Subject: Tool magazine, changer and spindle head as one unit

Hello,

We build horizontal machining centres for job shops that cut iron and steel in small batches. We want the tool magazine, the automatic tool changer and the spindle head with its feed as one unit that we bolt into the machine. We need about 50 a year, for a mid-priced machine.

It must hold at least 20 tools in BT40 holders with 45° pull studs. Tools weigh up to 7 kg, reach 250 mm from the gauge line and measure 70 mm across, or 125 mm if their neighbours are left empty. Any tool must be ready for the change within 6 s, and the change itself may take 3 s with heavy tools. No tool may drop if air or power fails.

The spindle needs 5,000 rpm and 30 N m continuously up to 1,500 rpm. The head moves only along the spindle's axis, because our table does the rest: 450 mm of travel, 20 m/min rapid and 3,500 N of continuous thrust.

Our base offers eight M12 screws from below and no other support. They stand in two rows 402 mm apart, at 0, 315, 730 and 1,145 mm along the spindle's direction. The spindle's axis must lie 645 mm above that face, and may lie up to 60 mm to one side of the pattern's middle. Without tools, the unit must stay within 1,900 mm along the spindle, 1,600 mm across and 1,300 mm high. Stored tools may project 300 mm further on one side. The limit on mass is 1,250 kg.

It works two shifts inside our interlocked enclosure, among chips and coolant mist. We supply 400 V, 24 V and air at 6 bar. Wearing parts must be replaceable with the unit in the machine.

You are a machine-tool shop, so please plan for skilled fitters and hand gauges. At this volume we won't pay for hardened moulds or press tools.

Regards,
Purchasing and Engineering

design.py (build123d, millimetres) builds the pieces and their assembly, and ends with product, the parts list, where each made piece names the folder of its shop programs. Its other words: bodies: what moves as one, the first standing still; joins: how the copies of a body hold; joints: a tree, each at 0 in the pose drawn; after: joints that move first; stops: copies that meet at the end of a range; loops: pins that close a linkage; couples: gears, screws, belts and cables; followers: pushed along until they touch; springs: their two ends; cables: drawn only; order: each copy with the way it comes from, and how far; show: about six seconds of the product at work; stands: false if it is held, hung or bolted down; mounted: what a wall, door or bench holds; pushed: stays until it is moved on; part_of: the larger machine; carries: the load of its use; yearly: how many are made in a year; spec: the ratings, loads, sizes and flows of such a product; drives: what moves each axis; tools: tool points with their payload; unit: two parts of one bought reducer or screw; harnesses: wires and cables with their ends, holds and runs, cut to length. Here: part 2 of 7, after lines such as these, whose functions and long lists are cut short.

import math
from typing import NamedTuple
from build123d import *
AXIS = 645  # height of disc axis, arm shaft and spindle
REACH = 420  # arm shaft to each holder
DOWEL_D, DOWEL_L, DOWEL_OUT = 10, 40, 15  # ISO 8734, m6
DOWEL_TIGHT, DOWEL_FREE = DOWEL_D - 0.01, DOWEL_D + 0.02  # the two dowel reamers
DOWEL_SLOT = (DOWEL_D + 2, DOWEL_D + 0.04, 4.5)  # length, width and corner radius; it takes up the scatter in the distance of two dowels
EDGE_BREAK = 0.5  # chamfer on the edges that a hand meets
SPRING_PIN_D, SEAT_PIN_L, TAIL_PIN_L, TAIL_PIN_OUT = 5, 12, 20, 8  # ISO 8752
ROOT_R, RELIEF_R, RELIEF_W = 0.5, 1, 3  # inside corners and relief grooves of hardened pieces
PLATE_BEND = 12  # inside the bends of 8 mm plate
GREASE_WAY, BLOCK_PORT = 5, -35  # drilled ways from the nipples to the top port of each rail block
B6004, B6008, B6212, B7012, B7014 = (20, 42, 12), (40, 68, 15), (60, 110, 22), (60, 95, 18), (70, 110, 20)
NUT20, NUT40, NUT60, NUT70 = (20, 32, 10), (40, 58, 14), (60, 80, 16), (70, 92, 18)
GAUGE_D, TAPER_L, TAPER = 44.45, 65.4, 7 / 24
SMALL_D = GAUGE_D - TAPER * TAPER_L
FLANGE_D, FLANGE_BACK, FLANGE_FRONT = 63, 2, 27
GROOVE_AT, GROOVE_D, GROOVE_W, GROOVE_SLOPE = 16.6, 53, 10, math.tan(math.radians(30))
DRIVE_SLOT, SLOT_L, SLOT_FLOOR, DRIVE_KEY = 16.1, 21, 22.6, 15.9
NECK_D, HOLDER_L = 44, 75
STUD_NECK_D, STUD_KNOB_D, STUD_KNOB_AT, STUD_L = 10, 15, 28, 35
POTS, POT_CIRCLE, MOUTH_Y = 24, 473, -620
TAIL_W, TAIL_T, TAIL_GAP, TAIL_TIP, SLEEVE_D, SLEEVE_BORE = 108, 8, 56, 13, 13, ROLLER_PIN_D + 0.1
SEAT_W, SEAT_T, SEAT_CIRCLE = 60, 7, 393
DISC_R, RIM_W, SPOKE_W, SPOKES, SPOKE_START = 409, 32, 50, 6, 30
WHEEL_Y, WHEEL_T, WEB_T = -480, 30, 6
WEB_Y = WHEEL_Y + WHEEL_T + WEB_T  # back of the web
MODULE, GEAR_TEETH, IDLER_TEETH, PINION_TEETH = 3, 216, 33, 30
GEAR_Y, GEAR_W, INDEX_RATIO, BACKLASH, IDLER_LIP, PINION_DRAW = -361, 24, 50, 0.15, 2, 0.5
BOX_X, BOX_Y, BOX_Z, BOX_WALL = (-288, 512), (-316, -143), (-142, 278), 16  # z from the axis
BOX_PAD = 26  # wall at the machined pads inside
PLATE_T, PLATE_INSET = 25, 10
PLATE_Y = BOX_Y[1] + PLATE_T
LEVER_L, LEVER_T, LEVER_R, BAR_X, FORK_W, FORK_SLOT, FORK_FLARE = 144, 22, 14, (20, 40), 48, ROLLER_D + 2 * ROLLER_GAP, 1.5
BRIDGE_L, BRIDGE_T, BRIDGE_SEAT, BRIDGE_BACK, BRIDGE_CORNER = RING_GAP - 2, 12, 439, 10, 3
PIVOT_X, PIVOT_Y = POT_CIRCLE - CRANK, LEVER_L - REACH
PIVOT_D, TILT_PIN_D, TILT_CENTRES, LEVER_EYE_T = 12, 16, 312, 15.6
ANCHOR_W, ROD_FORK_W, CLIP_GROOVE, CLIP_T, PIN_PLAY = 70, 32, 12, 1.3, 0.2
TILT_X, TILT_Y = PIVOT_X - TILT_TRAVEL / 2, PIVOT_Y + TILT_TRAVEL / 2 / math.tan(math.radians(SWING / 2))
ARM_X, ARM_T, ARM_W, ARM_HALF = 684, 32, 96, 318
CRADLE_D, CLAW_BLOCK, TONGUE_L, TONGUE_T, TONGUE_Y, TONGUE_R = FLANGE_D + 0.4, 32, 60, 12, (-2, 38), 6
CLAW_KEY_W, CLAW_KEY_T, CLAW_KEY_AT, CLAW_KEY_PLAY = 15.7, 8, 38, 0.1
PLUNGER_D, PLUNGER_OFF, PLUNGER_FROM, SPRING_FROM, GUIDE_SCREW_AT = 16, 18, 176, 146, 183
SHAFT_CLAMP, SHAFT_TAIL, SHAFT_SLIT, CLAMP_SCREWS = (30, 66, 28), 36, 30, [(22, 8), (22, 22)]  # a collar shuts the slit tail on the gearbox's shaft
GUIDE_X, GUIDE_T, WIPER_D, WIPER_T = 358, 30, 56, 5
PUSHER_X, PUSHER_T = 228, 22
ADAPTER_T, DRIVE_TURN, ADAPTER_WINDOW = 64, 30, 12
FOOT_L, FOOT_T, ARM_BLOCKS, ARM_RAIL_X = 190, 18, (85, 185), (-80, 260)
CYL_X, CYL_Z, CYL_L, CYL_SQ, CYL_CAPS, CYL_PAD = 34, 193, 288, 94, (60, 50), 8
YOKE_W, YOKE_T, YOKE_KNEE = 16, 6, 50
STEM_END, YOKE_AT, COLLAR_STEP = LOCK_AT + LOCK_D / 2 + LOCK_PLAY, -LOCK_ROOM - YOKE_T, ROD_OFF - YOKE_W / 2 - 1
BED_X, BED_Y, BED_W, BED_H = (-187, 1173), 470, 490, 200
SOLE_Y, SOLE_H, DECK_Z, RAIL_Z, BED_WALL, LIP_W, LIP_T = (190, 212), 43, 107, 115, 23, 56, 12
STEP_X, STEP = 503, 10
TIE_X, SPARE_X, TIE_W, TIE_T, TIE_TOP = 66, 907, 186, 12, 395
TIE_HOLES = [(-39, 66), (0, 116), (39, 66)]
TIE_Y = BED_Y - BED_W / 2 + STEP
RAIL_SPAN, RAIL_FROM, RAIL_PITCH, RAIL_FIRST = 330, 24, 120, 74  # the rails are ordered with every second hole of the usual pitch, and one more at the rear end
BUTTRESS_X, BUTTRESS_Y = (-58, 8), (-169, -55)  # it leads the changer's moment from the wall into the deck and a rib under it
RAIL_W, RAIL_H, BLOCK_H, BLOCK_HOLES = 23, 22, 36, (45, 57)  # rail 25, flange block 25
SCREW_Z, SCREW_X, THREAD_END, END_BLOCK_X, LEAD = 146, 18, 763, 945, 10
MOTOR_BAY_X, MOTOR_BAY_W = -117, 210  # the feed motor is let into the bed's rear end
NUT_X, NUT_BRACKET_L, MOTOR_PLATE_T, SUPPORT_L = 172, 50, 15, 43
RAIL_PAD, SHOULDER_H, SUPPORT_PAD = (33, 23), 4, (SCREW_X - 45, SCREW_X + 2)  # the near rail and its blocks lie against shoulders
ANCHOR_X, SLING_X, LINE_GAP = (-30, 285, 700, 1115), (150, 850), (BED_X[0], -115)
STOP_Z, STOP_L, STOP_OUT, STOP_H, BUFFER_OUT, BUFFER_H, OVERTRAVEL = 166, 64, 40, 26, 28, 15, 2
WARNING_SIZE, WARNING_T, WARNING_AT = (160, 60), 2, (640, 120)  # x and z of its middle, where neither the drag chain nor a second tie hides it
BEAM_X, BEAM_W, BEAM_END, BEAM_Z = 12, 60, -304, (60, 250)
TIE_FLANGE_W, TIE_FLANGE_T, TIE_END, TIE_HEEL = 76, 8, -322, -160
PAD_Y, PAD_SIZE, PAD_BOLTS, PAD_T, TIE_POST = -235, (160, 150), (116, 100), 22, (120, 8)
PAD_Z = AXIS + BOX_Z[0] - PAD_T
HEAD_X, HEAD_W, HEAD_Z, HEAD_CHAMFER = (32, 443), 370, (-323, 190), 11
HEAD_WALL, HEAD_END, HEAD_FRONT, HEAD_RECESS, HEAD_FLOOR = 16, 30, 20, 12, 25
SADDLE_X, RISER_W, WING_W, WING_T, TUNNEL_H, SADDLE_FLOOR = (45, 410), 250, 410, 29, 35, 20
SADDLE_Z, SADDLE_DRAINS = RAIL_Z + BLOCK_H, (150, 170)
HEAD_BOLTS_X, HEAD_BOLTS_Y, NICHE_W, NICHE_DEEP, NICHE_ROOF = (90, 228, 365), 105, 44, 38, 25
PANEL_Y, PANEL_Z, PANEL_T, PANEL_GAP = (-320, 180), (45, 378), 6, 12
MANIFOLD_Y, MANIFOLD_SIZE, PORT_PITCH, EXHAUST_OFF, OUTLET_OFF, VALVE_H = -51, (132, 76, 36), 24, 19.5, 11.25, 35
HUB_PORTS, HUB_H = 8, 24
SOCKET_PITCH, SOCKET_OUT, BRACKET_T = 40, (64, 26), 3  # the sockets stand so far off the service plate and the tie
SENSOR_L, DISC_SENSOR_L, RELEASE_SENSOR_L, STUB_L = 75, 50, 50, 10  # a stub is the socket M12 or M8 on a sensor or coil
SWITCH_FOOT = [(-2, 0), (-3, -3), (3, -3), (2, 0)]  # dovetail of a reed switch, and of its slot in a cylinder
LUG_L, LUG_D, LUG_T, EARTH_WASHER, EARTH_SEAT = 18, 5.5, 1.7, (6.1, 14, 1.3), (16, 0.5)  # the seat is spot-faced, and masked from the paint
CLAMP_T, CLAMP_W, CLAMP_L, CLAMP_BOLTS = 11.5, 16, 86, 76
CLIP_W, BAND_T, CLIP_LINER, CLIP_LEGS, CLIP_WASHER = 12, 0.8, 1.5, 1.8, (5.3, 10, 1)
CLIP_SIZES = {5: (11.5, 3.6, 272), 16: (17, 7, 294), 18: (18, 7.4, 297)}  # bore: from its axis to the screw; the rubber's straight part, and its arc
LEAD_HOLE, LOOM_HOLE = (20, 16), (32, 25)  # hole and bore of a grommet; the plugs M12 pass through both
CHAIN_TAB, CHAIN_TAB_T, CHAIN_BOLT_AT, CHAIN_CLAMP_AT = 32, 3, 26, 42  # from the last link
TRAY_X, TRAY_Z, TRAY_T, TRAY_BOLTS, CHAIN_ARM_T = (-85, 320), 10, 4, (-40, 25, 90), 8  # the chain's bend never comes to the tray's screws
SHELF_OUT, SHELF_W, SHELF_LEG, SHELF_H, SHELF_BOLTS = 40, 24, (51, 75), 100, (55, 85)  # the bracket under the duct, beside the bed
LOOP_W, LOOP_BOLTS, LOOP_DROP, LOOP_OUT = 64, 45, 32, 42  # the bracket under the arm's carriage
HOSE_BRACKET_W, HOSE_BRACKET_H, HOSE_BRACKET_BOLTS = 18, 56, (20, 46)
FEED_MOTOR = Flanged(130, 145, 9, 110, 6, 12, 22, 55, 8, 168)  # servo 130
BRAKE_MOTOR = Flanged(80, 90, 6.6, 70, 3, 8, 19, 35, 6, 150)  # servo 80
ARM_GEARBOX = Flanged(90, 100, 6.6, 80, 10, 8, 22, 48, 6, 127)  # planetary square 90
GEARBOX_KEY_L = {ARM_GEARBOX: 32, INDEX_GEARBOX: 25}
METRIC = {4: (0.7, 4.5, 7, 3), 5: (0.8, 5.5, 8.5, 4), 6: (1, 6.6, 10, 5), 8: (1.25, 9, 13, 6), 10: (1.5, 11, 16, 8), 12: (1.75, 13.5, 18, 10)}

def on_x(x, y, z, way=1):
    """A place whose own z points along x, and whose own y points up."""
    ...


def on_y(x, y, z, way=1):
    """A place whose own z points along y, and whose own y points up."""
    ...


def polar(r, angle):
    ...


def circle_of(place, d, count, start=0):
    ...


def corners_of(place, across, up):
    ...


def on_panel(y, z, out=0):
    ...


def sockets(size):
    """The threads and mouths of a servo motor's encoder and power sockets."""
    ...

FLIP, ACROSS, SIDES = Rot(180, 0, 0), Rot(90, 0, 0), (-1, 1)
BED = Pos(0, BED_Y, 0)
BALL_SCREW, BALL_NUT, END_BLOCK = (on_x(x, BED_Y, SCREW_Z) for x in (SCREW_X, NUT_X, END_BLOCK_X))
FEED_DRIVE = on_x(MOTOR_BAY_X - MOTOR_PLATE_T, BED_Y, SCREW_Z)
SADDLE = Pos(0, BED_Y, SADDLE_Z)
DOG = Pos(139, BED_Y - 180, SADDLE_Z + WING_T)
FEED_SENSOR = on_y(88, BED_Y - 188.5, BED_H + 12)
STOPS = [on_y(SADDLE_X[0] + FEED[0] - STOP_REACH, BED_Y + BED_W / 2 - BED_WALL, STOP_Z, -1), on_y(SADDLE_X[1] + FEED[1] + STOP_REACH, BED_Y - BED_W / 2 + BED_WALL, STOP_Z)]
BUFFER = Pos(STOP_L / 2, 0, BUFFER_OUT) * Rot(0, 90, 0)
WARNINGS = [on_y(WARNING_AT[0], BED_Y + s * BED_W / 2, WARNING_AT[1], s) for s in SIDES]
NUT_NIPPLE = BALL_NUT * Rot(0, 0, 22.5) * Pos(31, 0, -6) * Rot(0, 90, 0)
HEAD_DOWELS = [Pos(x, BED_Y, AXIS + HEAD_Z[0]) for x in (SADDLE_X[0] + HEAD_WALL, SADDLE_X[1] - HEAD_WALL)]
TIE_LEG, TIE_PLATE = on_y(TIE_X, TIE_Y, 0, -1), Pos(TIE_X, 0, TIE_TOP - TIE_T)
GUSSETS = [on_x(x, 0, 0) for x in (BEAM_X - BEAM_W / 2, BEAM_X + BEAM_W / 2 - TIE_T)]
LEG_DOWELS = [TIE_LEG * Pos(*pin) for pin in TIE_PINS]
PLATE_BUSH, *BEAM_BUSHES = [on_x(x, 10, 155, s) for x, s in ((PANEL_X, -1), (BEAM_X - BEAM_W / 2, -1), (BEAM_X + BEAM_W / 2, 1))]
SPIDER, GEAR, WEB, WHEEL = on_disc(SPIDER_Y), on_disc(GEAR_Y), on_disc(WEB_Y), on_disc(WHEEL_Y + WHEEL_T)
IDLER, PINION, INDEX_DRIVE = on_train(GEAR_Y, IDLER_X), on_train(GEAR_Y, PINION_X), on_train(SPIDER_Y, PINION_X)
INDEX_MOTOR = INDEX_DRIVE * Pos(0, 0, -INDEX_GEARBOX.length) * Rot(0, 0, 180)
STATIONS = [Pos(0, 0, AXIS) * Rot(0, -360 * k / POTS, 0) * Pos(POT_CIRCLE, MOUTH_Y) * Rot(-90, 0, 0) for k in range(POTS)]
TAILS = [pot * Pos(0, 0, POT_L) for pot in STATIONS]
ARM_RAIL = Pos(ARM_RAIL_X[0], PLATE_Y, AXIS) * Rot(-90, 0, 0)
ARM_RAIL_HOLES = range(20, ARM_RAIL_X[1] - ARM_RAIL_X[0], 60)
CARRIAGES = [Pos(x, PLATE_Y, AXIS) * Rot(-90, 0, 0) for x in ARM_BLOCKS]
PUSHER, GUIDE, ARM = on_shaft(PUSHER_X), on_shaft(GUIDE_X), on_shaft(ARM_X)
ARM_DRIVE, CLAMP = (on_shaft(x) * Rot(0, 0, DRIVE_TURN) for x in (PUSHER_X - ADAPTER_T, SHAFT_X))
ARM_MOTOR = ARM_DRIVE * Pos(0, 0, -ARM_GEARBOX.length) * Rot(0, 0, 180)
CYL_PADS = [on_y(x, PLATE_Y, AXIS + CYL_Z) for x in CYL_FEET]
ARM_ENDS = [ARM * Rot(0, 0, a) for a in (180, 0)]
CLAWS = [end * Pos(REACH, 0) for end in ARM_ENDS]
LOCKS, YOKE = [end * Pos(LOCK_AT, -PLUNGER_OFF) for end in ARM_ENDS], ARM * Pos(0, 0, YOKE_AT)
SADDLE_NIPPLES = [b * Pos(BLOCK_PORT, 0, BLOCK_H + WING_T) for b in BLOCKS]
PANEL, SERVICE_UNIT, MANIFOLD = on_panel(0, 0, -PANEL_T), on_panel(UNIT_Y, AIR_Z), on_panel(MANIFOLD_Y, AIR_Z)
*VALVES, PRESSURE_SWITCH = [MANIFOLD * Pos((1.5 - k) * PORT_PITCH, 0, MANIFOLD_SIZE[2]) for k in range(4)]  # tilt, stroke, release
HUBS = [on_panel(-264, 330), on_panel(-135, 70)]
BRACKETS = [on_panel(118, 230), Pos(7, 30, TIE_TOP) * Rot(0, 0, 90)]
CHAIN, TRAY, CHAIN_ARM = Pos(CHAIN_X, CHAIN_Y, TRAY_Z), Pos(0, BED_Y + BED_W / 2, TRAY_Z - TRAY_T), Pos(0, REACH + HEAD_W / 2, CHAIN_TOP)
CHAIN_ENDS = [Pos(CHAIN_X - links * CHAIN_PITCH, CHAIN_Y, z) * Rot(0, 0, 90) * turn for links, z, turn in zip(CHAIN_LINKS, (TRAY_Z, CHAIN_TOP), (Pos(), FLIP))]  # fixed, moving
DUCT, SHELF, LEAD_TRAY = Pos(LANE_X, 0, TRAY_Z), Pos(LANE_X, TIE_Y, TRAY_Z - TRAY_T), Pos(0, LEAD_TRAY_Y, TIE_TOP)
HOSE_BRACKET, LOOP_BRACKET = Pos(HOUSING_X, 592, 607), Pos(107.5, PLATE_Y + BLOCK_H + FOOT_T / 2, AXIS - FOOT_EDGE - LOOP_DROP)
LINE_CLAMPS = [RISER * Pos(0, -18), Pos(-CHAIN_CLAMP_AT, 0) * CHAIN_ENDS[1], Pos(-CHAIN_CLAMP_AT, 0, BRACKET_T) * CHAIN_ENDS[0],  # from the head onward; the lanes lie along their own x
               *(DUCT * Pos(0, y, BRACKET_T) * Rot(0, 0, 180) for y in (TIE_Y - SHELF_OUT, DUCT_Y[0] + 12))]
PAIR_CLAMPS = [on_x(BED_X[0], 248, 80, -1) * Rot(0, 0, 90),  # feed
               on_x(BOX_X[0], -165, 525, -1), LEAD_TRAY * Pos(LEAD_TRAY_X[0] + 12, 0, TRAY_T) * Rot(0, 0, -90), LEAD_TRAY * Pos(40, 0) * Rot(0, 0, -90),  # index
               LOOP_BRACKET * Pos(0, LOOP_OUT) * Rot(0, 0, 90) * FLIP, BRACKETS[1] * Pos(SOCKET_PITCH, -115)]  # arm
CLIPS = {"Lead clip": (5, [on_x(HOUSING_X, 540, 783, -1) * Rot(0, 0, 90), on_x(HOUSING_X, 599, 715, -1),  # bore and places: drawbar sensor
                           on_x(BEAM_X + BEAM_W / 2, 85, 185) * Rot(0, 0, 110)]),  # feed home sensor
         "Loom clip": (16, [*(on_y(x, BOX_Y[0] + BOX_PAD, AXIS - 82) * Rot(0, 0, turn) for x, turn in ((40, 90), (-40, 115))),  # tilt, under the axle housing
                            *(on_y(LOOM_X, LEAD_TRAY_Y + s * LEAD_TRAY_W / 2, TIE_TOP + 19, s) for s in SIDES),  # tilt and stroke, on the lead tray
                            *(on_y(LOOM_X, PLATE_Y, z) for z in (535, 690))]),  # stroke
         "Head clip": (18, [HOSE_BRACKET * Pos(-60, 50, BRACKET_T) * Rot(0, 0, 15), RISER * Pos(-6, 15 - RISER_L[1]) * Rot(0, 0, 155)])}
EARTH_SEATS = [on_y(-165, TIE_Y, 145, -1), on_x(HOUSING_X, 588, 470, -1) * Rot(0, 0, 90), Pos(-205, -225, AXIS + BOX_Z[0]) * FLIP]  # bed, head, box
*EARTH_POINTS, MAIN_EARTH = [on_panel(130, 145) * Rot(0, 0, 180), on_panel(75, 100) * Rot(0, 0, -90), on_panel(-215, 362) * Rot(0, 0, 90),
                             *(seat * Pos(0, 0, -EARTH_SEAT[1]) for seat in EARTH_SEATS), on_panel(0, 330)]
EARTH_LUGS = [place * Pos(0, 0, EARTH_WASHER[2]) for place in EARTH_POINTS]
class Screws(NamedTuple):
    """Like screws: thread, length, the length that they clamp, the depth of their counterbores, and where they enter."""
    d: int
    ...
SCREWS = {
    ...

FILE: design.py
    "Index motor screw": Screws(6, 20, 8, 0, circle_of(INDEX_MOTOR * FLIP * Pos(0, 0, 8), BRAKE_MOTOR.bolts, 4, 45)),
    "Pinion screw": Screws(5, 16, 5, 0, [PINION * Pos(0, 0, GEAR_W + 2 + PINION_DRAW)]),
    "Wheel screw": Screws(8, 35, 17, 9, circle_of(WHEEL * Pos(0, 0, WHEEL_T), 40, 4)),
    "Web screw": Screws(8, 25, WEB_T, 0, circle_of(WEB * FLIP, 2 * DISC_R - RIM_W, POTS // 2, 180 / POTS)),
    "Gear screw": Screws(10, 100, 80, 9, circle_of(GEAR * FLIP, 124, SPOKES, SPOKE_START)),
    "Seat screw": Screws(6, 25, SEAT_T + WEB_T, 0, [pot * Pos(SEAT_CIRCLE - POT_CIRCLE, s * 14, WEB_Y + SEAT_T - MOUTH_Y) for pot in STATIONS for s in SIDES]),
    "Tail screw": Screws(8, 25, TAIL_T, 0, [tail * Pos(0, s * 19, TAIL_T) for tail in TAILS for s in SIDES]),
    "Lever bracket screw": Screws(8, 30, 16, 12, [on_y(PIVOT_X - 50 + s * 14, PIVOT_Y + 14, AXIS + s * 15) for s in SIDES]),
    "Anchor screw": Screws(8, 30, 16, 0, [on_y(TILT_X - TILT_CENTRES + x, BOX_Y[0] + BOX_PAD + 16, AXIS) for x in (0, 48)]),
    "Bridge screw": Screws(5, 20, BRIDGE_BACK, 0, [on_x(BRIDGE_SEAT - BRIDGE_BACK, -REACH, AXIS + s * LEVER_T / 4, -1) for s in SIDES]),
    "Arm rail screw": Screws(6, 25, 13, 9, [ARM_RAIL * Pos(x, 0, RAIL_H) for x in ARM_RAIL_HOLES]),
    "Foot screw": Screws(8, 20, FOOT_T - 9, 9, [p for b in CARRIAGES for p in corners_of(b * Pos(0, 0, BLOCK_H + FOOT_T), *BLOCK_HOLES)]),
    "Pusher screw": Screws(8, 30, PUSHER_T - 9, 9, [PUSHER * Pos(PLATE_Y + BLOCK_H + FOOT_T / 2, z, PUSHER_T) for z in (-45, 0, 45, 75)]),
    "Adapter screw": Screws(6, 70, ADAPTER_T - 7, 7, circle_of(ARM_DRIVE * FLIP, 97, 4)),
    "Shaft clamp screw": Screws(8, 25, 9, 0, [CLAMP * Pos(x, 8, z) * Rot(-90, 0, 0) for x, z in CLAMP_SCREWS]),
    "Arm gearbox screw": Screws(6, 20, 8, 0, circle_of(ARM_DRIVE * FLIP * Pos(0, 0, 8), ARM_GEARBOX.bolts, 4, 45)),
    "Arm motor screw": Screws(6, 20, 8, 0, circle_of(ARM_MOTOR * FLIP * Pos(0, 0, 8), BRAKE_MOTOR.bolts, 4, 45)),
    "Guide screw": Screws(10, 45, PLATE_T, 0, [on_y(GUIDE_X + GUIDE_T / 2, BOX_Y[1], AXIS + z, -1) for z in (-70, -25, 20)]),
    "Cylinder screw": Screws(10, 45, PLATE_T + CYL_PAD, 0, [pad * FLIP * Pos(0, s * 22, PLATE_T) for pad in CYL_PADS for s in SIDES]),
    "Claw screw": Screws(8, 16, 4, 8, [end * Pos(ARM_HALF - x, sum(TONGUE_Y) / 2) * FLIP for end in ARM_ENDS for x in (15, 44)]),
    "Claw key screw": Screws(4, 10, CLAW_KEY_T - 4.5, 4.5, [claw * Pos(0, CLAW_KEY_AT) * FLIP for claw in CLAWS]),
    "Plunger screw": Screws(6, 16, 0, 9, [end * Pos(GUIDE_SCREW_AT, -ARM_W / 2, ARM_T / 2) * ACROSS for end in ARM_ENDS]),
    "Yoke screw": Screws(4, 12, YOKE_T, 0, [lock * Pos(0, 0, YOKE_AT) * FLIP for lock in LOCKS]),
    "Panel screw": Screws(8, 30, PANEL_T + PANEL_GAP, 0, [on_panel(y, z) for y, z in ((-280, 360), (-144, 275), (160, 360), (160, 120))]),
    "Service unit screw": Screws(5, 10, 3, 0, corners_of(SERVICE_UNIT * Pos(0, 0, 3), 46, 56)),
    "Manifold screw": Screws(5, 35, 28, MANIFOLD_SIZE[2] - 28, corners_of(MANIFOLD * Pos(0, 0, MANIFOLD_SIZE[2]), 112, 62)),
    "Valve screw": Screws(4, 45, VALVE_H, 0, [valve * Pos(0, s * 29, VALVE_H) for valve in VALVES for s in SIDES]),
    "Signal box screw": Screws(4, 20, 13, HUB_H - 13, [hub * Pos(x, 0, HUB_H) for hub in HUBS for x in (46, -186)]),
    "Bracket screw": Screws(5, 10, BRACKET_T, 0, [bracket * Pos(s * SOCKET_PITCH, 22, BRACKET_T) for bracket in BRACKETS for s in SIDES]),
    "Earth screw": Screws(6, 12, LUG_T + EARTH_WASHER[2], 0, [lug * Pos(0, 0, LUG_T) for lug in EARTH_LUGS]),
    "Main earth screw": Screws(6, 12, EARTH_WASHER[2], 0, [MAIN_EARTH * Pos(0, 0, EARTH_WASHER[2])]),  # takes the lug of the machine's earth wire
    "Tray screw": Screws(6, 16, TRAY_T, 0, [on_y(x, TRAY.position.Y + TRAY_T, 70) for x in TRAY_BOLTS]),
    "Chain screw": Screws(4, 8, CHAIN_TAB_T, 0, [Pos(-CHAIN_BOLT_AT, 0) * end * Pos(s * CLAMP_BOLTS / 2, 0, CHAIN_TAB_T) for end in CHAIN_ENDS for s in SIDES]),
    "Lead tray screw": Screws(5, 10, TRAY_T, 0, [LEAD_TRAY * Pos(x, 0, TRAY_T) for x in (-15, 15)]),
    "Loop bracket screw": Screws(6, 16, TRAY_T, 0, [LOOP_BRACKET * Pos(s * LOOP_BOLTS / 2, 0, LOOP_DROP - TRAY_T) * FLIP for s in SIDES]),
    "Hose bracket screw": Screws(5, 10, BRACKET_T, 0, [HOSE_BRACKET * Pos(-BRACKET_T, 0, z) * Rot(0, -90, 0) for z in HOSE_BRACKET_BOLTS]),
    "Clip screw": Screws(5, 10, CLIP_LEGS + CLIP_WASHER[2], 0, [clip * Pos(CLIP_SIZES[d][0], 0, CLIP_LEGS + CLIP_WASHER[2]) for d, clips in CLIPS.values() for clip in clips]),
    "Line bracket screw": Screws(6, 16, TRAY_T, 0, [SHELF * Pos(sum(SHELF_LEG) / 2, -TRAY_T, z) * ACROSS for z in SHELF_BOLTS]),
    "Chain arm screw": Screws(6, 20, CHAIN_ARM_T, 0, corners_of(on_y(-12, CHAIN_ARM.position.Y + CHAIN_ARM_T, 387), 52, 22)),
    "Line clamp screw": Screws(4, 30, 2 * CLAMP_T, 0, [clamp * Pos(s * CLAMP_BOLTS / 2, 0, 2 * CLAMP_T) for clamp in LINE_CLAMPS for s in SIDES]),
    "Pair clamp screw": Screws(5, 30, 2 * CLAMP_T, 0, [clamp * Pos(0, 0, 2 * CLAMP_T) for clamp in PAIR_CLAMPS]),
}

# ---------------------------------------------------------------- features
CUT = Mode.SUBTRACT
UP, DOWN = (Align.CENTER, Align.CENTER, Align.MIN), (Align.CENTER, Align.CENTER, Align.MAX)


def both(size):
    return -size / 2, size / 2


def block(x, y, z, mode=Mode.ADD, radius=0):
    """A block between pairs of coordinates, its edges along z rounded if a radius is given."""
    with BuildSketch(Plane.XY.offset(min(z)), mode=Mode.PRIVATE) as plan:
        with Locations((sum(x) / 2, sum(y) / 2)):
            Rectangle(abs(x[1] - x[0]), abs(y[1] - y[0]))
        if radius:
            fillet(plan.vertices(), radius)
    extrude(Plane.XY.offset(min(z)) * plan.sketch_local, abs(z[1] - z[0]), dir=(0, 0, 1), mode=mode)


def barrel(d, z, at=(0, 0), mode=Mode.ADD):
    """A cylinder along z between two heights."""
    with Locations((*at, min(z))):
        Cylinder(d / 2, abs(z[1] - z[0]), align=UP, mode=mode)


def outline(points):
    """A closed sketch through (u, v) or (u, v, corner radius)."""
    with BuildSketch(mode=Mode.PRIVATE) as sketch:
        with BuildLine():
            Polyline(*[p[:2] for p in points], close=True)
        make_face()
        for p in points:
            if len(p) > 2:
                fillet(sketch.vertices().sort_by_distance((*p[:2], 0))[0], p[2])
    return sketch.sketch


def hollow_corners(sketch):
    """The sharp inside corners of a sketch."""
    face = sketch.face()
    return face.vertices().filter_by(lambda v: sum(face.is_inside(Vector(v) + polar(0.1, 10 * k + 3)) for k in range(36)) > 19)


def prism(points, span, plane=Plane.XY, mode=Mode.ADD):
    """An outline on a plane, extruded between two distances along its normal."""
    extrude(plane.offset(min(span)) * outline(points), abs(span[1] - span[0]), dir=plane.z_dir, mode=mode)


def folded(face, t, radius):
    """The outline of a sheet t thick that lies to the left of these points, with this radius inside its bends."""
    ways = [math.atan2(b[1] - a[1], b[0] - a[0]) for a, b in zip(face, face[1:])]
    right, left = [], []
    for (u, v), before, after in zip(face, ways[:1] + ways, ways + ways[-1:]):
        turn = math.remainder(after - before, math.tau)
        du, dv = polar(t / math.cos(turn / 2), math.degrees(before + turn / 2) + 90)
        right.append((u, v, radius + t * (turn > 0))[:3 if turn else 2])
        left.append((u + du, v + dv, radius + t * (turn < 0))[:3 if turn else 2])
    return right + left[::-1]


def turned(points, mode=Mode.ADD):
    """A section of (radius, z), revolved about z."""
    revolve(Plane.XZ * outline(points), Axis.Z, mode=mode)


def stepped(start, *steps, mode=Mode.ADD):
    """A shaft or bore along z: from start, each step is (diameter, the height at which it ends), with the chamfers at its two ends if it has any."""
    section, grow = [(0, start)], -1 if mode == Mode.ADD else 1
    for d, end, *chamfers in steps:
        (first, last), on = chamfers or (0, 0), math.copysign(1, end - start)
        section += [(d / 2 + grow * first, start), (d / 2, start + on * first), (d / 2, end - on * last), (d / 2 + grow * last, end)]
        start = end
    turned(list(dict.fromkeys((round(r, 4), round(z, 4)) for r, z in [*section, (0, start)])), mode)


def relief(d, start, end, depth=10):
    """A groove round z with its floor at the diameter d and a radius in both corners."""
    turned([(d / 2 + depth, start), (d / 2, start, RELIEF_R), (d / 2, end, RELIEF_R), (d / 2 + depth, end)], CUT)


def round_roots(piece, *roots):
    """Rounds the inside corners that are circles, each given as (diameter, height)."""
    circles = piece.edges().filter_by(GeomType.CIRCLE)
    fillet(circles.filter_by(lambda edge: any(math.dist((2 * edge.radius, edge.arc_center.Z), root) < 0.01 for root in roots)), ROOT_R)


def drill(places, d, depth):
    with Locations(*places):
        Cylinder(d / 2, depth, align=DOWN, mode=CUT)


def clearance(name, place, pick=slice(None)):
    """Clearance holes and counterbores for these screws, in the piece that lies at place."""
    screws = SCREWS[name]
    mouths = [place.inverse() * p for p in screws.places[pick]]
    drill(mouths, METRIC[screws.d][1], screws.sink + screws.grip)
    if screws.sink:
        drill(mouths, screws.counterbore(), screws.sink)


def drill_points(places, d):
    """The cones in which blind holes end."""
    with Locations(*places):
        Cone(0, d / 2, 0.3 * d, align=DOWN, mode=CUT)


def blind(places, d, depth):
    """Holes that end in the drill's point."""
    drill(places, d, depth)
    drill_points([place * Pos(0, 0, -depth) for place in places], d)


def tapped(name, place, pick=slice(None), pointed=False):
    """Tapped holes for these screws, three pitches deeper than their tips."""
    screws = SCREWS[name]
    mouths = [place.inverse() * seat * Pos(0, 0, -screws.grip) for seat in screws.seats()[pick]]
    depth = screws.length - screws.grip + 3 * METRIC[screws.d][0]
    (blind if pointed else drill)(mouths, screws.d, depth)


def of_clips(name, first, count=1):
    """Which of the clip screws hold these clips."""
    start = [kind for kind, (_, places) in CLIPS.items() for _ in places].index(name) + first
    return slice(start, start + count)


def earth_seat(k, place):
    """The bare seat and the thread for an earth lug on a painted casting."""
    drill([place.inverse() * EARTH_SEATS[k]], *EARTH_SEAT)
    tapped("Earth screw", place, slice(3 + k, 4 + k))


def stub(place, d):
    """The socket M12 or M8 of a sensor or coil."""
    with Locations(place):
        Cylinder(d / 2 - 0.5, STUB_L, align=UP)
    drill([place * Pos(0, 0, STUB_L)], d - 3, STUB_L - 2)
    with Locations(*circle_of(place, 0.42 * d, 4 if d == 12 else 3, 45)):  # pins
        Cylinder(0.5, STUB_L - 1, align=UP)


def dowel_holes(joints, place, tight):
    """Reamed holes for dowels: the tight one under each joint face, or the free one over it."""
    mouths = [place.inverse() * joint * (Pos() if tight else FLIP) for joint in joints]
    drill(mouths, DOWEL_TIGHT if tight else DOWEL_FREE, (DOWEL_L - DOWEL_OUT if tight else DOWEL_OUT) + 2)


def dowel_hole_and_slot(joints, place):
    """The free side of two dowels that lie far apart along their own x: a reamed hole for the first, and a slot that points to it for the second."""
    length, width, radius = DOWEL_SLOT
    dowel_holes(joints[:1], place, tight=False)
    slot = [(i * length / 2, j * width / 2, radius) for i, j in ((-1, -1), (1, -1), (1, 1), (-1, 1))]
    prism(slot, (0, DOWEL_OUT + 2), Plane(place.inverse() * joints[1]), CUT)


def square_edges(piece):
    """The outside edges at which two flat faces meet at a right angle."""
    beside = {}
    for face in piece.faces().filter_by(GeomType.PLANE):
        for edge in face.edges():
            beside.setdefault(edge, []).append(face)
    return ShapeList(edge for edge, (face, *others) in beside.items() for other in others
                     if abs(face.normal_at().dot(other.normal_at())) < 0.01 and face.is_inside(edge @ 0.5 - other.normal_at() * 0.1))


def hexagon(flats, z, mode=Mode.ADD):
    prism([polar(flats / math.sqrt(3), 60 * k) for k in range(6)], z, mode=mode)

def key_shape(width, length, y, z, mode=Mode.ADD):
    """A round-ended key, or its seat, along z about the height z, between two radii on +y."""
    with BuildSketch(mode=Mode.PRIVATE) as key:
        with Locations((0, z)):
            SlotOverall(length, width, rotation=90)
    extrude(Plane.XZ.offset(-y[0]) * key.sketch, y[1] - y[0], dir=(0, 1, 0), mode=mode)


def switch_slot(switch, z):
    """The slot along a cylinder's barrel in which this switch is clamped."""
    prism([tuple((switch * Pos(0, u, v)).position)[:2] for u, v in SWITCH_FOOT], z, mode=CUT)


def gear_outline(teeth, first=0):
    """Involute spur teeth, 20 degrees; the first tooth points to the angle first."""
    pitch = MODULE * teeth / 2
    base, root, tip = pitch * math.cos(math.radians(20)), pitch - 1.25 * MODULE, pitch + MODULE
    form = math.hypot(pitch - MODULE, MODULE / math.tan(math.radians(20)))  # where the involute begins

    def involute(r):
        angle = math.acos(base / r)
        return math.degrees(math.tan(angle) - angle)

    def flank(middle, side):
        half = 90 / teeth - math.degrees(BACKLASH / 4 / pitch) + involute(pitch)
        return [polar(r, middle + side * (half - involute(r))) for r in (form, pitch, tip)]

    with BuildSketch(mode=Mode.PRIVATE) as sketch:
        edges = []
        for k in range(teeth):
            middle = first + 360 * k / teeth
            rise, fall, following = flank(middle, -1), flank(middle, 1)[::-1], flank(middle + 360 / teeth, -1)
            floor = Edge.make_line(*[polar(root, middle + 180 / teeth + s * math.degrees(0.13 * MODULE / root)) for s in SIDES])
            edges += [Edge.make_three_point_arc(*rise), Edge.make_line(rise[2], fall[0]), Edge.make_three_point_arc(*fall),
                      Edge.make_tangent_arc(floor @ 0, -(floor % 0), fall[2]), floor, Edge.make_tangent_arc(floor @ 1, floor % 1, following[0])]
        add(Face(Wire(edges)))
    return sketch.sketch


# ---------------------------------------------------------------- standard parts and bought units
def make_screw(d, length):  # ISO 4762
    _, _, head, socket = METRIC[d]
    with BuildPart() as screw:
        turned([(0, -length), (d / 2 - 0.6, -length), (d / 2, 0.6 - length), (d / 2, 0), (head / 2, 0), (head / 2, 0.9 * d), (head / 2 - 0.1 * d, d), (0, d)])
        with BuildSketch(Plane.XY.offset(d)):
            RegularPolygon(socket / 2, 6, major_radius=False)
        extrude(amount=-0.55 * d, mode=CUT)
    return screw.part


def make_hex_bolt(d, length, flats, head):  # ISO 4017
    with BuildPart() as bolt:
        with BuildSketch():
            RegularPolygon(flats / 2, 6, major_radius=False)
        extrude(amount=head)
        barrel(d, (-length, 0))
    return bolt.part


def make_hex_nut(d, flats, height):
    with BuildPart() as nut:
        with BuildSketch():
            RegularPolygon(flats / 2, 6, major_radius=False)
            Circle(d / 2, mode=CUT)
        extrude(amount=height)
    return nut.part


def make_stiff_nut():  # ISO 7040, M20 x 1.5
    with BuildPart() as nut:
        hexagon(30, (0, 18))
        stepped(18, (28.2, 24, 0, 2))
        barrel(20, (0, 24), mode=CUT)
    return nut.part


def make_set_screw(d, length):  # ISO 4026
    with BuildPart() as screw:
        barrel(d, (-length, 0))
        with BuildSketch():
            RegularPolygon(d / 4, 6, major_radius=False)
        extrude(amount=-d / 2, mode=CUT)
    return screw.part


def make_pin(d, length):  # ISO 2338
    with BuildPart() as pin:
        barrel(d, (0, length))
        chamfer(pin.edges().filter_by(GeomType.CIRCLE), 0.6)
    return pin.part


def make_grooved_pin(d, length):  # ISO 8741; the ridges beside its grooves are left out
    with BuildPart() as pin:
        stepped(0, (d, length, 1, 0.6))
        with BuildSketch(Plane.XY.offset(length)):
            with PolarLocations(d / 2, 3, 90):
                RegularPolygon(0.6, 3, rotation=180)
        extrude(amount=-length / 2, mode=CUT)
    return pin.part


def make_fork_pin(width):  # with a head, and a groove for a clip DIN 6799
    groove = -width / 2 - PIN_PLAY
    with BuildPart() as pin:
        stepped(groove - 4, (TILT_PIN_D - 0.02, groove - CLIP_T, 1, 0), (CLIP_GROOVE, groove + 0.05), (TILT_PIN_D - 0.02, width / 2), (TILT_PIN_D + 5, width / 2 + 3, 0, 0.5))
    return pin.part


def make_pin_clip():  # DIN 6799, 12
    with BuildPart() as clip:
        with BuildSketch():
            Circle(11.5)
            Circle(CLIP_GROOVE / 2, mode=CUT)
            Rectangle(12, 10.4, align=(Align.MIN, Align.CENTER), mode=CUT)
        extrude(amount=CLIP_T)
    return clip.part


def make_dowel():  # ISO 8734, m6
    return make_pin(DOWEL_D + 0.01, DOWEL_L)


def make_diamond_dowel():  # its head bears only across the line to the round dowel, which lies along x
    with BuildPart() as pin:
        add(make_dowel())
        for s in SIDES:
            prism([(s * 0.5, -6), (s * 3.8, 0), (s * 0.5, 6), (s * 6, 6), (s * 6, -6)], (DOWEL_L - DOWEL_OUT - 1, DOWEL_L), mode=CUT)
    return pin.part


def make_spring_pin(length):  # ISO 8752, as fitted
    with BuildPart() as pin:
        stepped(0, (SPRING_PIN_D, length, 0.5, 0.5))
        barrel(SPRING_PIN_D - 2, (0, length), mode=CUT)
        block(both(0.5), (0, SPRING_PIN_D), (0, length), CUT)
    return pin.part


def make_grease_nipple(flats, body, head, foot):  # DIN 71412, M6; head: where its head's axis leaves the thread's
    with BuildPart() as nipple:
        stepped(-5.5, (6, 0, 0.6, 0))
        with BuildSketch():
            RegularPolygon(flats / 2, 6, major_radius=False, rotation=30)
        extrude(amount=body)
        half = [(0, 0), (3, 0), (3, foot), (2.45, foot + 1.4), (2.45, foot + 2.8), (3.25, foot + 3.8), (3.25, foot + 4.9), (1.6, foot + 7.5), (0, foot + 7.5)]
        revolve(head * (Plane.XZ * outline(list(dict.fromkeys(half)))), Axis(head))
        drill([head * Pos(0, 0, foot + 7.5)], 2, 0.5)
        with Locations(head * Pos(0, 0, foot + 6.6)):
            Sphere(0.9)
        barrel(2.5, (-5.5, head.position.Z), mode=CUT)
    return nipple.part


def make_buffer():
    with BuildPart() as buffer:
        turned([(0, -12), (3, -12), (3, 0), (10, 0), (10, BUFFER_H, 2), (0, BUFFER_H)])
    return buffer.part


def make_ring(bore, outside, width):
    with BuildPart() as ring:
        barrel(outside, (0, width))
        barrel(bore, (0, width), mode=CUT)
    return ring.part


def make_circlip():  # DIN 471, 20 x 1.2
    with BuildPart() as clip:
        with BuildSketch():
            with Locations((0, 0.6)):
                Circle(11.5)
            with Locations((0, -10.5)):
                RectangleRounded(11, 6, 2)
            Circle(9.5, mode=CUT)
            with Locations((0, -11)):
                Rectangle(2.5, 6, mode=CUT)
                with GridLocations(6.6, 1, 2, 1):
                    Circle(1, mode=CUT)
        extrude(amount=1.2)
    return clip.part


def make_inner_ring(bore, outside, width):
    return make_ring(bore, bore + 0.32 * (outside - bore), width)


def make_outer_ring(bore, outside, width):
    with BuildPart() as ring:
        barrel(outside, (0, width))
        shield = outside - 0.32 * (outside - bore)
        stepped(0, (shield, 0.3), (bore + 0.32 * (outside - bore) + 0.1, width - 0.3), (shield, width), mode=CUT)
    return ring.part


def make_spindle_ring(bore, outside, width, outer):
    """A ring of an angular contact bearing; the row of balls is a ridge on the inner one"""
    middle, play = (bore + outside) / 4, 0.05 if outer else 0
    race = [(middle - 3 + play, 0), (middle - 3 + play, width / 4), (middle + 3 + play, width / 2), (middle - 3 + play, 3 * width / 4), (middle - 3 + play, width)]
    seat = (outside if outer else bore) / 2
    with BuildPart() as ring:
        turned([*race, (seat, width), (seat, 0)])
        chamfer(ring.edges().filter_by(GeomType.CIRCLE).filter_by(lambda edge: abs(edge.radius - seat) < 0.01), 0.6)
    return ring.part


def make_lock_nut(thread, outside, width):
    with BuildPart() as nut:
        stepped(0, ((thread + outside) / 2, 1), (outside, width))
        barrel(thread, (0, width), mode=CUT)
        with PolarLocations(outside / 2, 4):
            Box(5, 6, width, align=UP, mode=CUT)  # slots for the hook spanner
    return nut.part


def make_key(width, height, length):  # DIN 6885 A
    with BuildPart() as key:
        key_shape(width, length, (0, height), 0)
        chamfer(key.edges().filter_by(Plane.XZ), 0.5)
    return key.part


def make_motor_case(size, corner):
    half = size.square / 2
    with BuildPart() as case:
        block(both(size.square), both(size.square), (-size.length, -size.flange))
        chamfer(case.edges().filter_by(Axis.Z), corner)
        chamfer(case.edges().group_by(Axis.Z)[0], 3)
        with BuildSketch(Plane.XY.offset(22 - size.length), Plane.XY.offset(-60)):  # seams of the encoder cover and the stator
            Rectangle(size.square, size.square)
            Circle(half - 1, mode=CUT)
        extrude(amount=1, mode=CUT)
        with PolarLocations(size.bolts / 2, 4, 45):
            Cylinder(size.hole, size.length, align=DOWN, mode=CUT)  # room for the screws
        block(both(size.square), both(size.square), (-size.flange, 0), radius=6)
        barrel(size.spigot - 0.02, (0, size.spigot_h))
        drill(circle_of(Pos(), size.bolts, 4, 45), size.hole, size.flange)
        for d, mouth in sockets(size):  # M17 x 1 or M23 x 1
            with Locations(mouth):
                Cylinder(d / 2, 8, align=DOWN)
                with Locations((0, 0, -8)):
                    Box(d + 5, d + 5, 5, align=DOWN)
        barrel(size.shaft + 0.2, (-0.6 * size.length, size.spigot_h), mode=CUT)
    return case.part


def make_motor_shaft(size, key_l=0):
    with BuildPart() as shaft:
        barrel(size.shaft, (1 - 0.6 * size.length, size.shaft_l))
        chamfer(shaft.edges().group_by(Axis.Z)[-1], 0.8)
        if key_l:
            key_shape(size.key, key_l, (size.shaft / 4, size.shaft / 2 + 2.5), size.shaft_l - key_l / 2 - 3)
    return shaft.part


def make_gearbox_case(size):
    plate = max(size.square, BRAKE_MOTOR.square)
    with BuildPart() as case:
        block(both(size.square), both(size.square), (-size.flange, 0), radius=8)
        block(both(plate), both(plate), (-size.length, 21 - size.length), radius=8)
        stepped(-size.length, (size.bolts - 2 * size.hole, 0), (size.spigot - 0.02, size.spigot_h))
        drill(circle_of(Pos(), size.bolts, 4, 45), size.hole, size.flange)
        drill(circle_of(FLIP * Pos(0, 0, size.length), BRAKE_MOTOR.bolts, 4, 45), 6, 15)
        stepped(-size.length, *((d, z - size.length) for d, z in ((BRAKE_MOTOR.spigot, 7), (28.2, 13.9), (34.2, 40.1), (30.2, 60.5))), (size.shaft + 6.2, size.spigot_h), mode=CUT)
        barrel(size.shaft + 12.2, (-20.1, -9.9), mode=CUT)
    return case.part


def make_gearbox_shaft(size):
    with BuildPart() as shaft:
        stepped(41 - size.length, (30, 60 - size.length), (size.shaft + 6, -20), (size.shaft + 12, -10), (size.shaft + 6, size.spigot_h + 2), (size.shaft, size.shaft_l))  # with its planet carrier
        barrel(13, (41 - size.length, 56 - size.length), mode=CUT)
        key_shape(size.key, GEARBOX_KEY_L[size], (size.shaft / 4, size.shaft / 2 + 0.4 * size.key), size.shaft_l - 1 - GEARBOX_KEY_L[size] / 2)
        barrel(5, (size.shaft_l - 14, size.shaft_l), mode=CUT)
    return shaft.part


def make_gearbox_hub():
    with BuildPart() as hub:
        stepped(8, (28, 14), (34, 40), (12, 55))  # with its sun wheel
        barrel(BRAKE_MOTOR.shaft, (8, 36), mode=CUT)
        block(both(BRAKE_MOTOR.key), (0, BRAKE_MOTOR.shaft / 2 + 2.8), (8, 36), CUT)
    return hub.part


def rail_section(play=0):
    w, waist = RAIL_W / 2 + play, 8.3 + play
    half = [(w, 0), (w, 10), (waist, 12.8), (waist, 15), (w, 17.6), (w, 21 + play), (w - 1, RAIL_H + play)]
    return half + [(-u, v) for u, v in half[::-1]]


def make_rail(length, holes):  # rail 25
    with BuildPart() as rail:
        prism(rail_section(), (0, length), Plane.YZ)
        with Locations(*[(x, 0, RAIL_H) for x in holes]):
            CounterBoreHole(3.5, 5.5, 9)
    return rail.part


def make_rail_block():  # flange block 25
    with BuildPart() as carriage:
        block(both(58), both(70), (BLOCK_H - 14, BLOCK_H))
        block(both(84), both(47), (5.5, BLOCK_H - 1))
        for s in SIDES:  # end caps with their wipers
            block((s * 29, s * 42), both(68), (5.5, BLOCK_H - 1))
        prism(rail_section(0.1), both(84), Plane.YZ, CUT)
        drill(corners_of(Pos(0, 0, BLOCK_H), *BLOCK_HOLES), 8, 14)
        barrel(10, (BLOCK_H - 1, BLOCK_H), (BLOCK_PORT, 0))  # top grease port with its seal
        barrel(3, (RAIL_H, BLOCK_H), (BLOCK_PORT, 0), CUT)
    return carriage.part


def make_sensor(d, length, nut_at):  # sensor M8 or M12 with its lock nut
    with BuildPart() as sensor:
        barrel(d, (-length, 0))
        hexagon(d + 5, (-nut_at - 4, -nut_at))
        stub(Pos(0, 0, -length) * FLIP, d)
    return sensor.part


def make_holder():  # BT40 holder, side lock 20
    rim, root, flank = FLANGE_D / 2, GROOVE_D / 2, (FLANGE_D - GROOVE_D) / 2 * GROOVE_SLOPE
    near, far = GROOVE_AT - GROOVE_W / 2, GROOVE_AT + GROOVE_W / 2
    with BuildPart() as holder:
        turned([(0, -TAPER_L), (SMALL_D / 2, -TAPER_L), (GAUGE_D / 2, 0), (GAUGE_D / 2, FLANGE_BACK), (rim, FLANGE_BACK), (rim, near), (root, near + flank), (root, far - flank),
                (rim, far), (rim, FLANGE_FRONT), (NECK_D / 2, FLANGE_FRONT), (NECK_D / 2, HOLDER_L - 3), (NECK_D / 2 - 3, HOLDER_L), (0, HOLDER_L)])
        stepped(-TAPER_L, (17, 6 - TAPER_L), (16, 32 - TAPER_L), (10, HOLDER_L - 50), (20, HOLDER_L), mode=CUT)
        for y in ((-FLANGE_D, -SLOT_FLOOR), (SLOT_FLOOR, FLANGE_D)):  # the round-ended drive slots end just inside the flange's front land
            key_shape(DRIVE_SLOT, 2 * SLOT_L, y, FLANGE_BACK, CUT)
    return holder.part


def make_pull_stud():  # BT40 pull stud, 45 degrees
    neck, knob = STUD_NECK_D / 2, STUD_KNOB_D / 2
    with BuildPart() as stud:
        turned([(0, 25), (8, 25), (8, 5), (8.5, 5), (8.5, 0), (11.5, 0), (11.5, -5), (neck, -5), (neck, knob - neck - STUD_KNOB_AT), (knob, -STUD_KNOB_AT),
                (knob, 3 - STUD_L), (knob - 2, -STUD_L), (0, -STUD_L)])
    return stud.part


# ---------------------------------------------------------------- bed and feed axis
def make_bed():
    side, rail = BED_W / 2, RAIL_SPAN / 2
    half = [(SOLE_Y[0], SOLE_H, 4), (SOLE_Y[0], 0), (SOLE_Y[1], 0), (SOLE_Y[1], SOLE_H, 4), (side, SOLE_H), (side, BED_H), (side - LIP_W, BED_H), (side - LIP_W, BED_H - LIP_T),
            (side - BED_WALL, BED_H - LIP_T, 4), (side - BED_WALL, DECK_Z, 4),  # inside corners are rounded
            (rail + RAIL_PAD[1], DECK_Z, 3), (rail + RAIL_PAD[1], RAIL_Z), (rail - RAIL_PAD[0], RAIL_Z), (rail - RAIL_PAD[0], DECK_Z, 3)]
    bay, wall = (BED_X[1] - BED_X[0] - 40) / 5, TIE_Y + 26 - BED_Y
    anchors = [(x, s * sum(SOLE_Y) / 2) for x in ANCHOR_X for s in SIDES]
    with BuildPart() as bed:
        prism(half + [(-p[0], *p[1:]) for p in half[::-1]], BED_X, Plane.YZ)
        block((BED_X[0], STEP_X), (-side, STEP - side), (0, BED_H), CUT)
        prism([(STEP - side, DECK_Z), (wall + 10, DECK_Z), (wall, DECK_Z + 10), (wall, BED_H), (STEP - side, BED_H)], (BED_X[0], STEP_X + 20), Plane.YZ)  # the wall steps in with it
        block(BED_X, (-rail - RAIL_PAD[1], -rail - RAIL_W / 2), (RAIL_Z, RAIL_Z + SHOULDER_H))  # rail bed 25: datum shoulder
        with BuildSketch(Plane.XY.offset(SOLE_H)):  # bays between the ribs of the underside
            with Locations((sum(BED_X) / 2, 0)):
                with GridLocations(bay, SOLE_Y[0] + 5, 5, 2):
                    RectangleRounded(bay - 20, SOLE_Y[0] - 15, 20)
        extrude(amount=DECK_Z - 24 - SOLE_H, mode=CUT)
        fillet(bed.edges().filter_by_position(Axis.Z, DECK_Z - 24, DECK_Z - 24).filter_by(Plane.XY), 8)
        block(BUTTRESS_X, both(2 * SOLE_Y[1]), (SOLE_H, DECK_Z))
        prism([(wall - 1, DECK_Z), (BUTTRESS_Y[1], DECK_Z), (BUTTRESS_Y[0], BED_H), (wall - 1, BED_H)], BUTTRESS_X, Plane.YZ)
        block((BED_X[0], MOTOR_BAY_X + BED_WALL), both(MOTOR_BAY_W + 2 * BED_WALL), (SOLE_H, DECK_Z))
        block((BED_X[0] - 20, MOTOR_BAY_X), both(MOTOR_BAY_W), (SOLE_H, DECK_Z), CUT, 10)
        block(SUPPORT_PAD, both(100), (DECK_Z, SCREW_Z - 34), radius=5)  # BK 20 base
        block(LINE_GAP, both(BED_W), (0, SOLE_H), CUT)  # the duct of the head's lines crosses behind the soles
        with BuildSketch(Plane.XZ):  # sling notches
            with Locations(*[(x, 0) for x in SLING_X]):
                RectangleRounded(80, 50, 12)
        extrude(amount=side, both=True, mode=CUT)
        ends_and_walls = square_edges(bed).filter_by(lambda edge: round(edge.center().X) in BED_X or abs(edge.center().Y) > side - BED_WALL or round(edge.center().Z) >= BED_H - LIP_T)
        chamfer(ends_and_walls, EDGE_BREAK)
        drill([on_y(SPARE_X + x, -side, z, -1) for x, z in TIE_HOLES], 10, 18)  # M10 for a second tie
        for name in ("Rail screw", "Support screw", "End block screw", "Feed plate screw", "Tie leg screw", "Tie bolt", "Stop screw", "Tray screw", "Line bracket screw", "Warning plate screw"):
            tapped(name, BED)
        tapped("Pair clamp screw", BED, slice(1))
        earth_seat(0, BED)
        dowel_holes(LEG_DOWELS, BED, tight=True)
        for at in anchors:  # M12 to the machine's base
            barrel(30, (0, SOLE_H), at)
            barrel(12, (0, 25), at, CUT)
    return bed.part


def make_stop_block():
    with BuildPart() as stop:
        block(both(STOP_L), both(STOP_H), (0, STOP_OUT))
        clearance("Stop screw", STOPS[0], slice(2))
        drill([BUFFER], 6, 15)  # M6
    return stop.part


def make_warning_plate():  # engraved: "DANGER - UNIT CAN TIP. Take the tool changer off before you loosen the anchor screws or lift the bed."
    with BuildPart() as plate:
        block(*map(both, WARNING_SIZE), (0, WARNING_T), radius=6)
        clearance("Warning plate screw", WARNINGS[0], slice(2))
    return plate.part


def make_ball_screw():  # screw end 20; the ball track is drawn as rings
    thread, journal = THREAD_END - SCREW_X, END_BLOCK_X + 4 - SCREW_X
    track = [p for z in range(LEAD, thread, LEAD) for p in ((12.5, z - 3), (10.5, z), (12.5, z + 3))]
    with BuildPart() as screw:
        turned([(0, -78), (8.5, -78), (8.5, -53), (10, -53), (10, 0), (12.5, 0), *track, (12.5, thread), (11.5, thread), (11.5, journal), (10, journal), (10, journal + 16), (0, journal + 16)])
        turned([(r, journal + B6004[2] + z) for r, z in ((9.5, 0), (11, 0), (11, 1.3), (9.5, 1.3))], CUT)  # groove for the circlip
    return screw.part


def make_ball_nut():  # ball nut 25
    with BuildPart() as nut:
        stepped(-12, (62, 0), (39.98, 73))
        block(both(62), both(48), (-12, 73), Mode.INTERSECT)
        barrel(25.2, (-12, 73), mode=CUT)
        clearance("Ball nut screw", BALL_NUT)
        drill([BALL_NUT.inverse() * NUT_NIPPLE], 6, 8)  # M6 grease port
        drill([BALL_NUT.inverse() * NUT_NIPPLE], 3, 20)
    return nut.part


def make_nut_bracket():  # nut housing 25
    with BuildPart() as bracket:
        top = SADDLE_Z + TUNNEL_H - SCREW_Z
        prism([(-50, top), (-50, 0), (-30, -30), (30, -30), (50, 0), (50, top)], (0, NUT_BRACKET_L))
        stepped(0, (40, NUT_BRACKET_L, 1, 0), mode=CUT)
        tapped("Ball nut screw", BALL_NUT)
        tapped("Nut bracket screw", BALL_NUT)
    return bracket.part


def make_support_block():  # BK 20
    with BuildPart() as support:
        block(both(88), (-34, 16), (-39, -4))
        block(both(52), both(52), (-45, -2))
        stepped(-45, (NUT20[1] + 1, -42), (28.2, 0), mode=CUT)
        clearance("Support screw", BALL_SCREW)
    return support.part


def make_end_block():
    foot = DECK_Z - SCREW_Z
    with BuildPart() as housing:
        prism([(-58, foot), (58, foot), (58, foot + 16), (31, foot + 16, 6), (31, 0), (-31, 0), (-31, foot + 16, 6), (-58, foot + 16)], (0, 20))
        barrel(62, (0, 20))
        stepped(0, (B6004[1], 16.5, 0.5, 0), (38, 20), mode=CUT)  # the bearing floats along this seat
        clearance("End block screw", END_BLOCK)
    return housing.part


def make_coupling():
    with BuildPart() as coupling:
        stepped(0, (49, 22), (42, 37), (49, 59))
        stepped(0, (FEED_MOTOR.shaft, 22), (36, 37), (17, 59), mode=CUT)
    return coupling.part


def make_feed_motor_plate():  # servo 130 input
    with BuildPart() as plate:
        block(both(186), (SOLE_H - SCREW_Z, 68), (0, MOTOR_PLATE_T), radius=8)
        stepped(0, (FEED_MOTOR.spigot, MOTOR_PLATE_T, 0.5, 0), mode=CUT)
        clearance("Feed plate screw", FEED_DRIVE)
        tapped("Feed motor screw", FEED_DRIVE)
    return plate.part


def make_saddle():  # the niches for the head's screws also take lifting hooks
    top, floor, side = AXIS + HEAD_Z[0] - SADDLE_Z, TUNNEL_H + SADDLE_FLOOR, RISER_W / 2
    half = [(side - 25, TUNNEL_H, 8), (side - 10, 0), (WING_W / 2, 0), (WING_W / 2, WING_T), (side, WING_T, 3), (side, top)]
    niches = [(x, s * side) for x in HEAD_BOLTS_X for s in SIDES]
    with BuildPart() as saddle:
        prism(half + [(-p[0], *p[1:]) for p in half[::-1]], SADDLE_X, Plane.YZ)
        block(SADDLE_X, (35 - RAIL_SPAN / 2, 10 - side), (-SHOULDER_H, 0))  # flange block 25 table: datum shoulder
        block(SADDLE_X, (side - 10, side), (-SHOULDER_H, 0))
        with BuildSketch(Plane.XY.offset(floor)) as room:
            with Locations((sum(SADDLE_X) / 2, 0)):
                Rectangle(SADDLE_X[1] - SADDLE_X[0] - 2 * HEAD_WALL, 2 * (side - NICHE_DEEP - HEAD_WALL))
                Rectangle(HEAD_BOLTS_X[2] - HEAD_BOLTS_X[0], RISER_W - 2 * HEAD_WALL)
            with Locations(*niches):
                Rectangle(NICHE_W + 2 * HEAD_WALL, 2 * (NICHE_DEEP + HEAD_WALL), mode=CUT)
            with Locations(*[(dowel.position.X, 0) for dowel in HEAD_DOWELS]):
                Circle(HEAD_WALL, mode=CUT)
            fillet(room.vertices().filter_by(lambda v: abs(v.Y) > 1), 8)
        extrude(amount=top - floor, mode=CUT)
        fillet(saddle.edges().filter_by_position(Axis.Z, floor, floor), 6)
        with BuildSketch(Plane.XY.offset(floor)):
            with Locations(*niches):
                RectangleRounded(NICHE_W, 2 * NICHE_DEEP, 6)
        extrude(amount=top - NICHE_ROOF - floor, mode=CUT)
        for name in ("Block screw", "Nut bracket screw", "Head screw"):
            clearance(name, SADDLE)
        tapped("Dog screw", SADDLE)
        dowel_holes(HEAD_DOWELS, SADDLE, tight=True)
        nipples = [SADDLE.inverse() * nipple for nipple in SADDLE_NIPPLES]
        drill(nipples, 6, 9)  # M6
        drill(nipples, GREASE_WAY, WING_T)
        drill(corners_of(Pos(sum(SADDLE_X) / 2, 0, floor), *SADDLE_DRAINS), 7, SADDLE_FLOOR)
    return saddle.part


def make_home_dog():
    with BuildPart() as dog:
        block(both(78), both(14), (0, 40))
        clearance("Dog screw", DOG)
    return dog.part


def make_tie_leg():
    side, top = TIE_W / 2, TIE_TOP - TIE_T
    with BuildPart() as leg:
        prism([(side, SOLE_H), (side, top), (-side, top), (-side, BED_H + 50, 20), (TIE_HEEL, BED_H, 12), (TIE_HEEL, SOLE_H, 12)], (0, TIE_T))
        chamfer(leg.edges().filter_by(Plane.XY), EDGE_BREAK)
        clearance("Tie leg screw", TIE_LEG)
        clearance("Tie bolt", TIE_LEG)
        dowel_holes(LEG_DOWELS, TIE_LEG, tight=False)
        drill([TIE_LEG.inverse() * FEED_SENSOR], 12, 70)  # M12 x 1
    return leg.part


def make_tie_plate():
    with BuildPart() as plate:
        block(both(TIE_W), (TIE_END, TIE_Y), (0, TIE_T))
        barrel(16, (0, TIE_T), (BEAM_X - TIE_X, PAD_Y), CUT)  # vents the post
        tapped("Bracket screw", TIE_PLATE, slice(2, 4))
        tapped("Lead tray screw", TIE_PLATE)
        tapped("Pair clamp screw", TIE_PLATE, slice(3, 6, 2))
    return plate.part


def beam_keel():
    """The lower edge and the end of the tie's beam, as (y, z)."""
    return [(TIE_Y - TIE_T, BEAM_Z[0]), (TIE_Y - 80, BEAM_Z[0]), (BEAM_END, BEAM_Z[1]), (BEAM_END, TIE_TOP - TIE_T)]


def make_tie_gusset():
    root, heel, toe, tip = beam_keel()
    with BuildPart() as gusset:
        prism([root, (*heel, PLATE_BEND), (*toe, PLATE_BEND), tip, (root[0] - 15, tip[1]), (root[0], tip[1] - 15)], (0, TIE_T))
        drill([GUSSETS[0].inverse() * BEAM_BUSHES[0]], LEAD_HOLE[0], TIE_T)
        drill([GUSSETS[1].inverse() * p for p in SCREWS["Clip screw"].places[of_clips("Lead clip", 2)]], 5, 2 * TIE_T)  # M5
        tapped("Panel screw", GUSSETS[0])
    return gusset.part


def make_tie_flange():
    with BuildPart() as flange:
        prism(folded(beam_keel(), TIE_FLANGE_T, PLATE_BEND), both(TIE_FLANGE_W), Plane.YZ)
    return flange.part


def make_tie_post():  # hollow section 120 x 60 x 8
    long, wall = TIE_POST
    with BuildPart() as post:
        block(both(BEAM_W), both(long), (0, PAD_Z - TIE_TOP), radius=2 * wall)
        block(both(BEAM_W - 2 * wall), both(long - 2 * wall), (0, PAD_Z - TIE_TOP), CUT, wall)
    return post.part
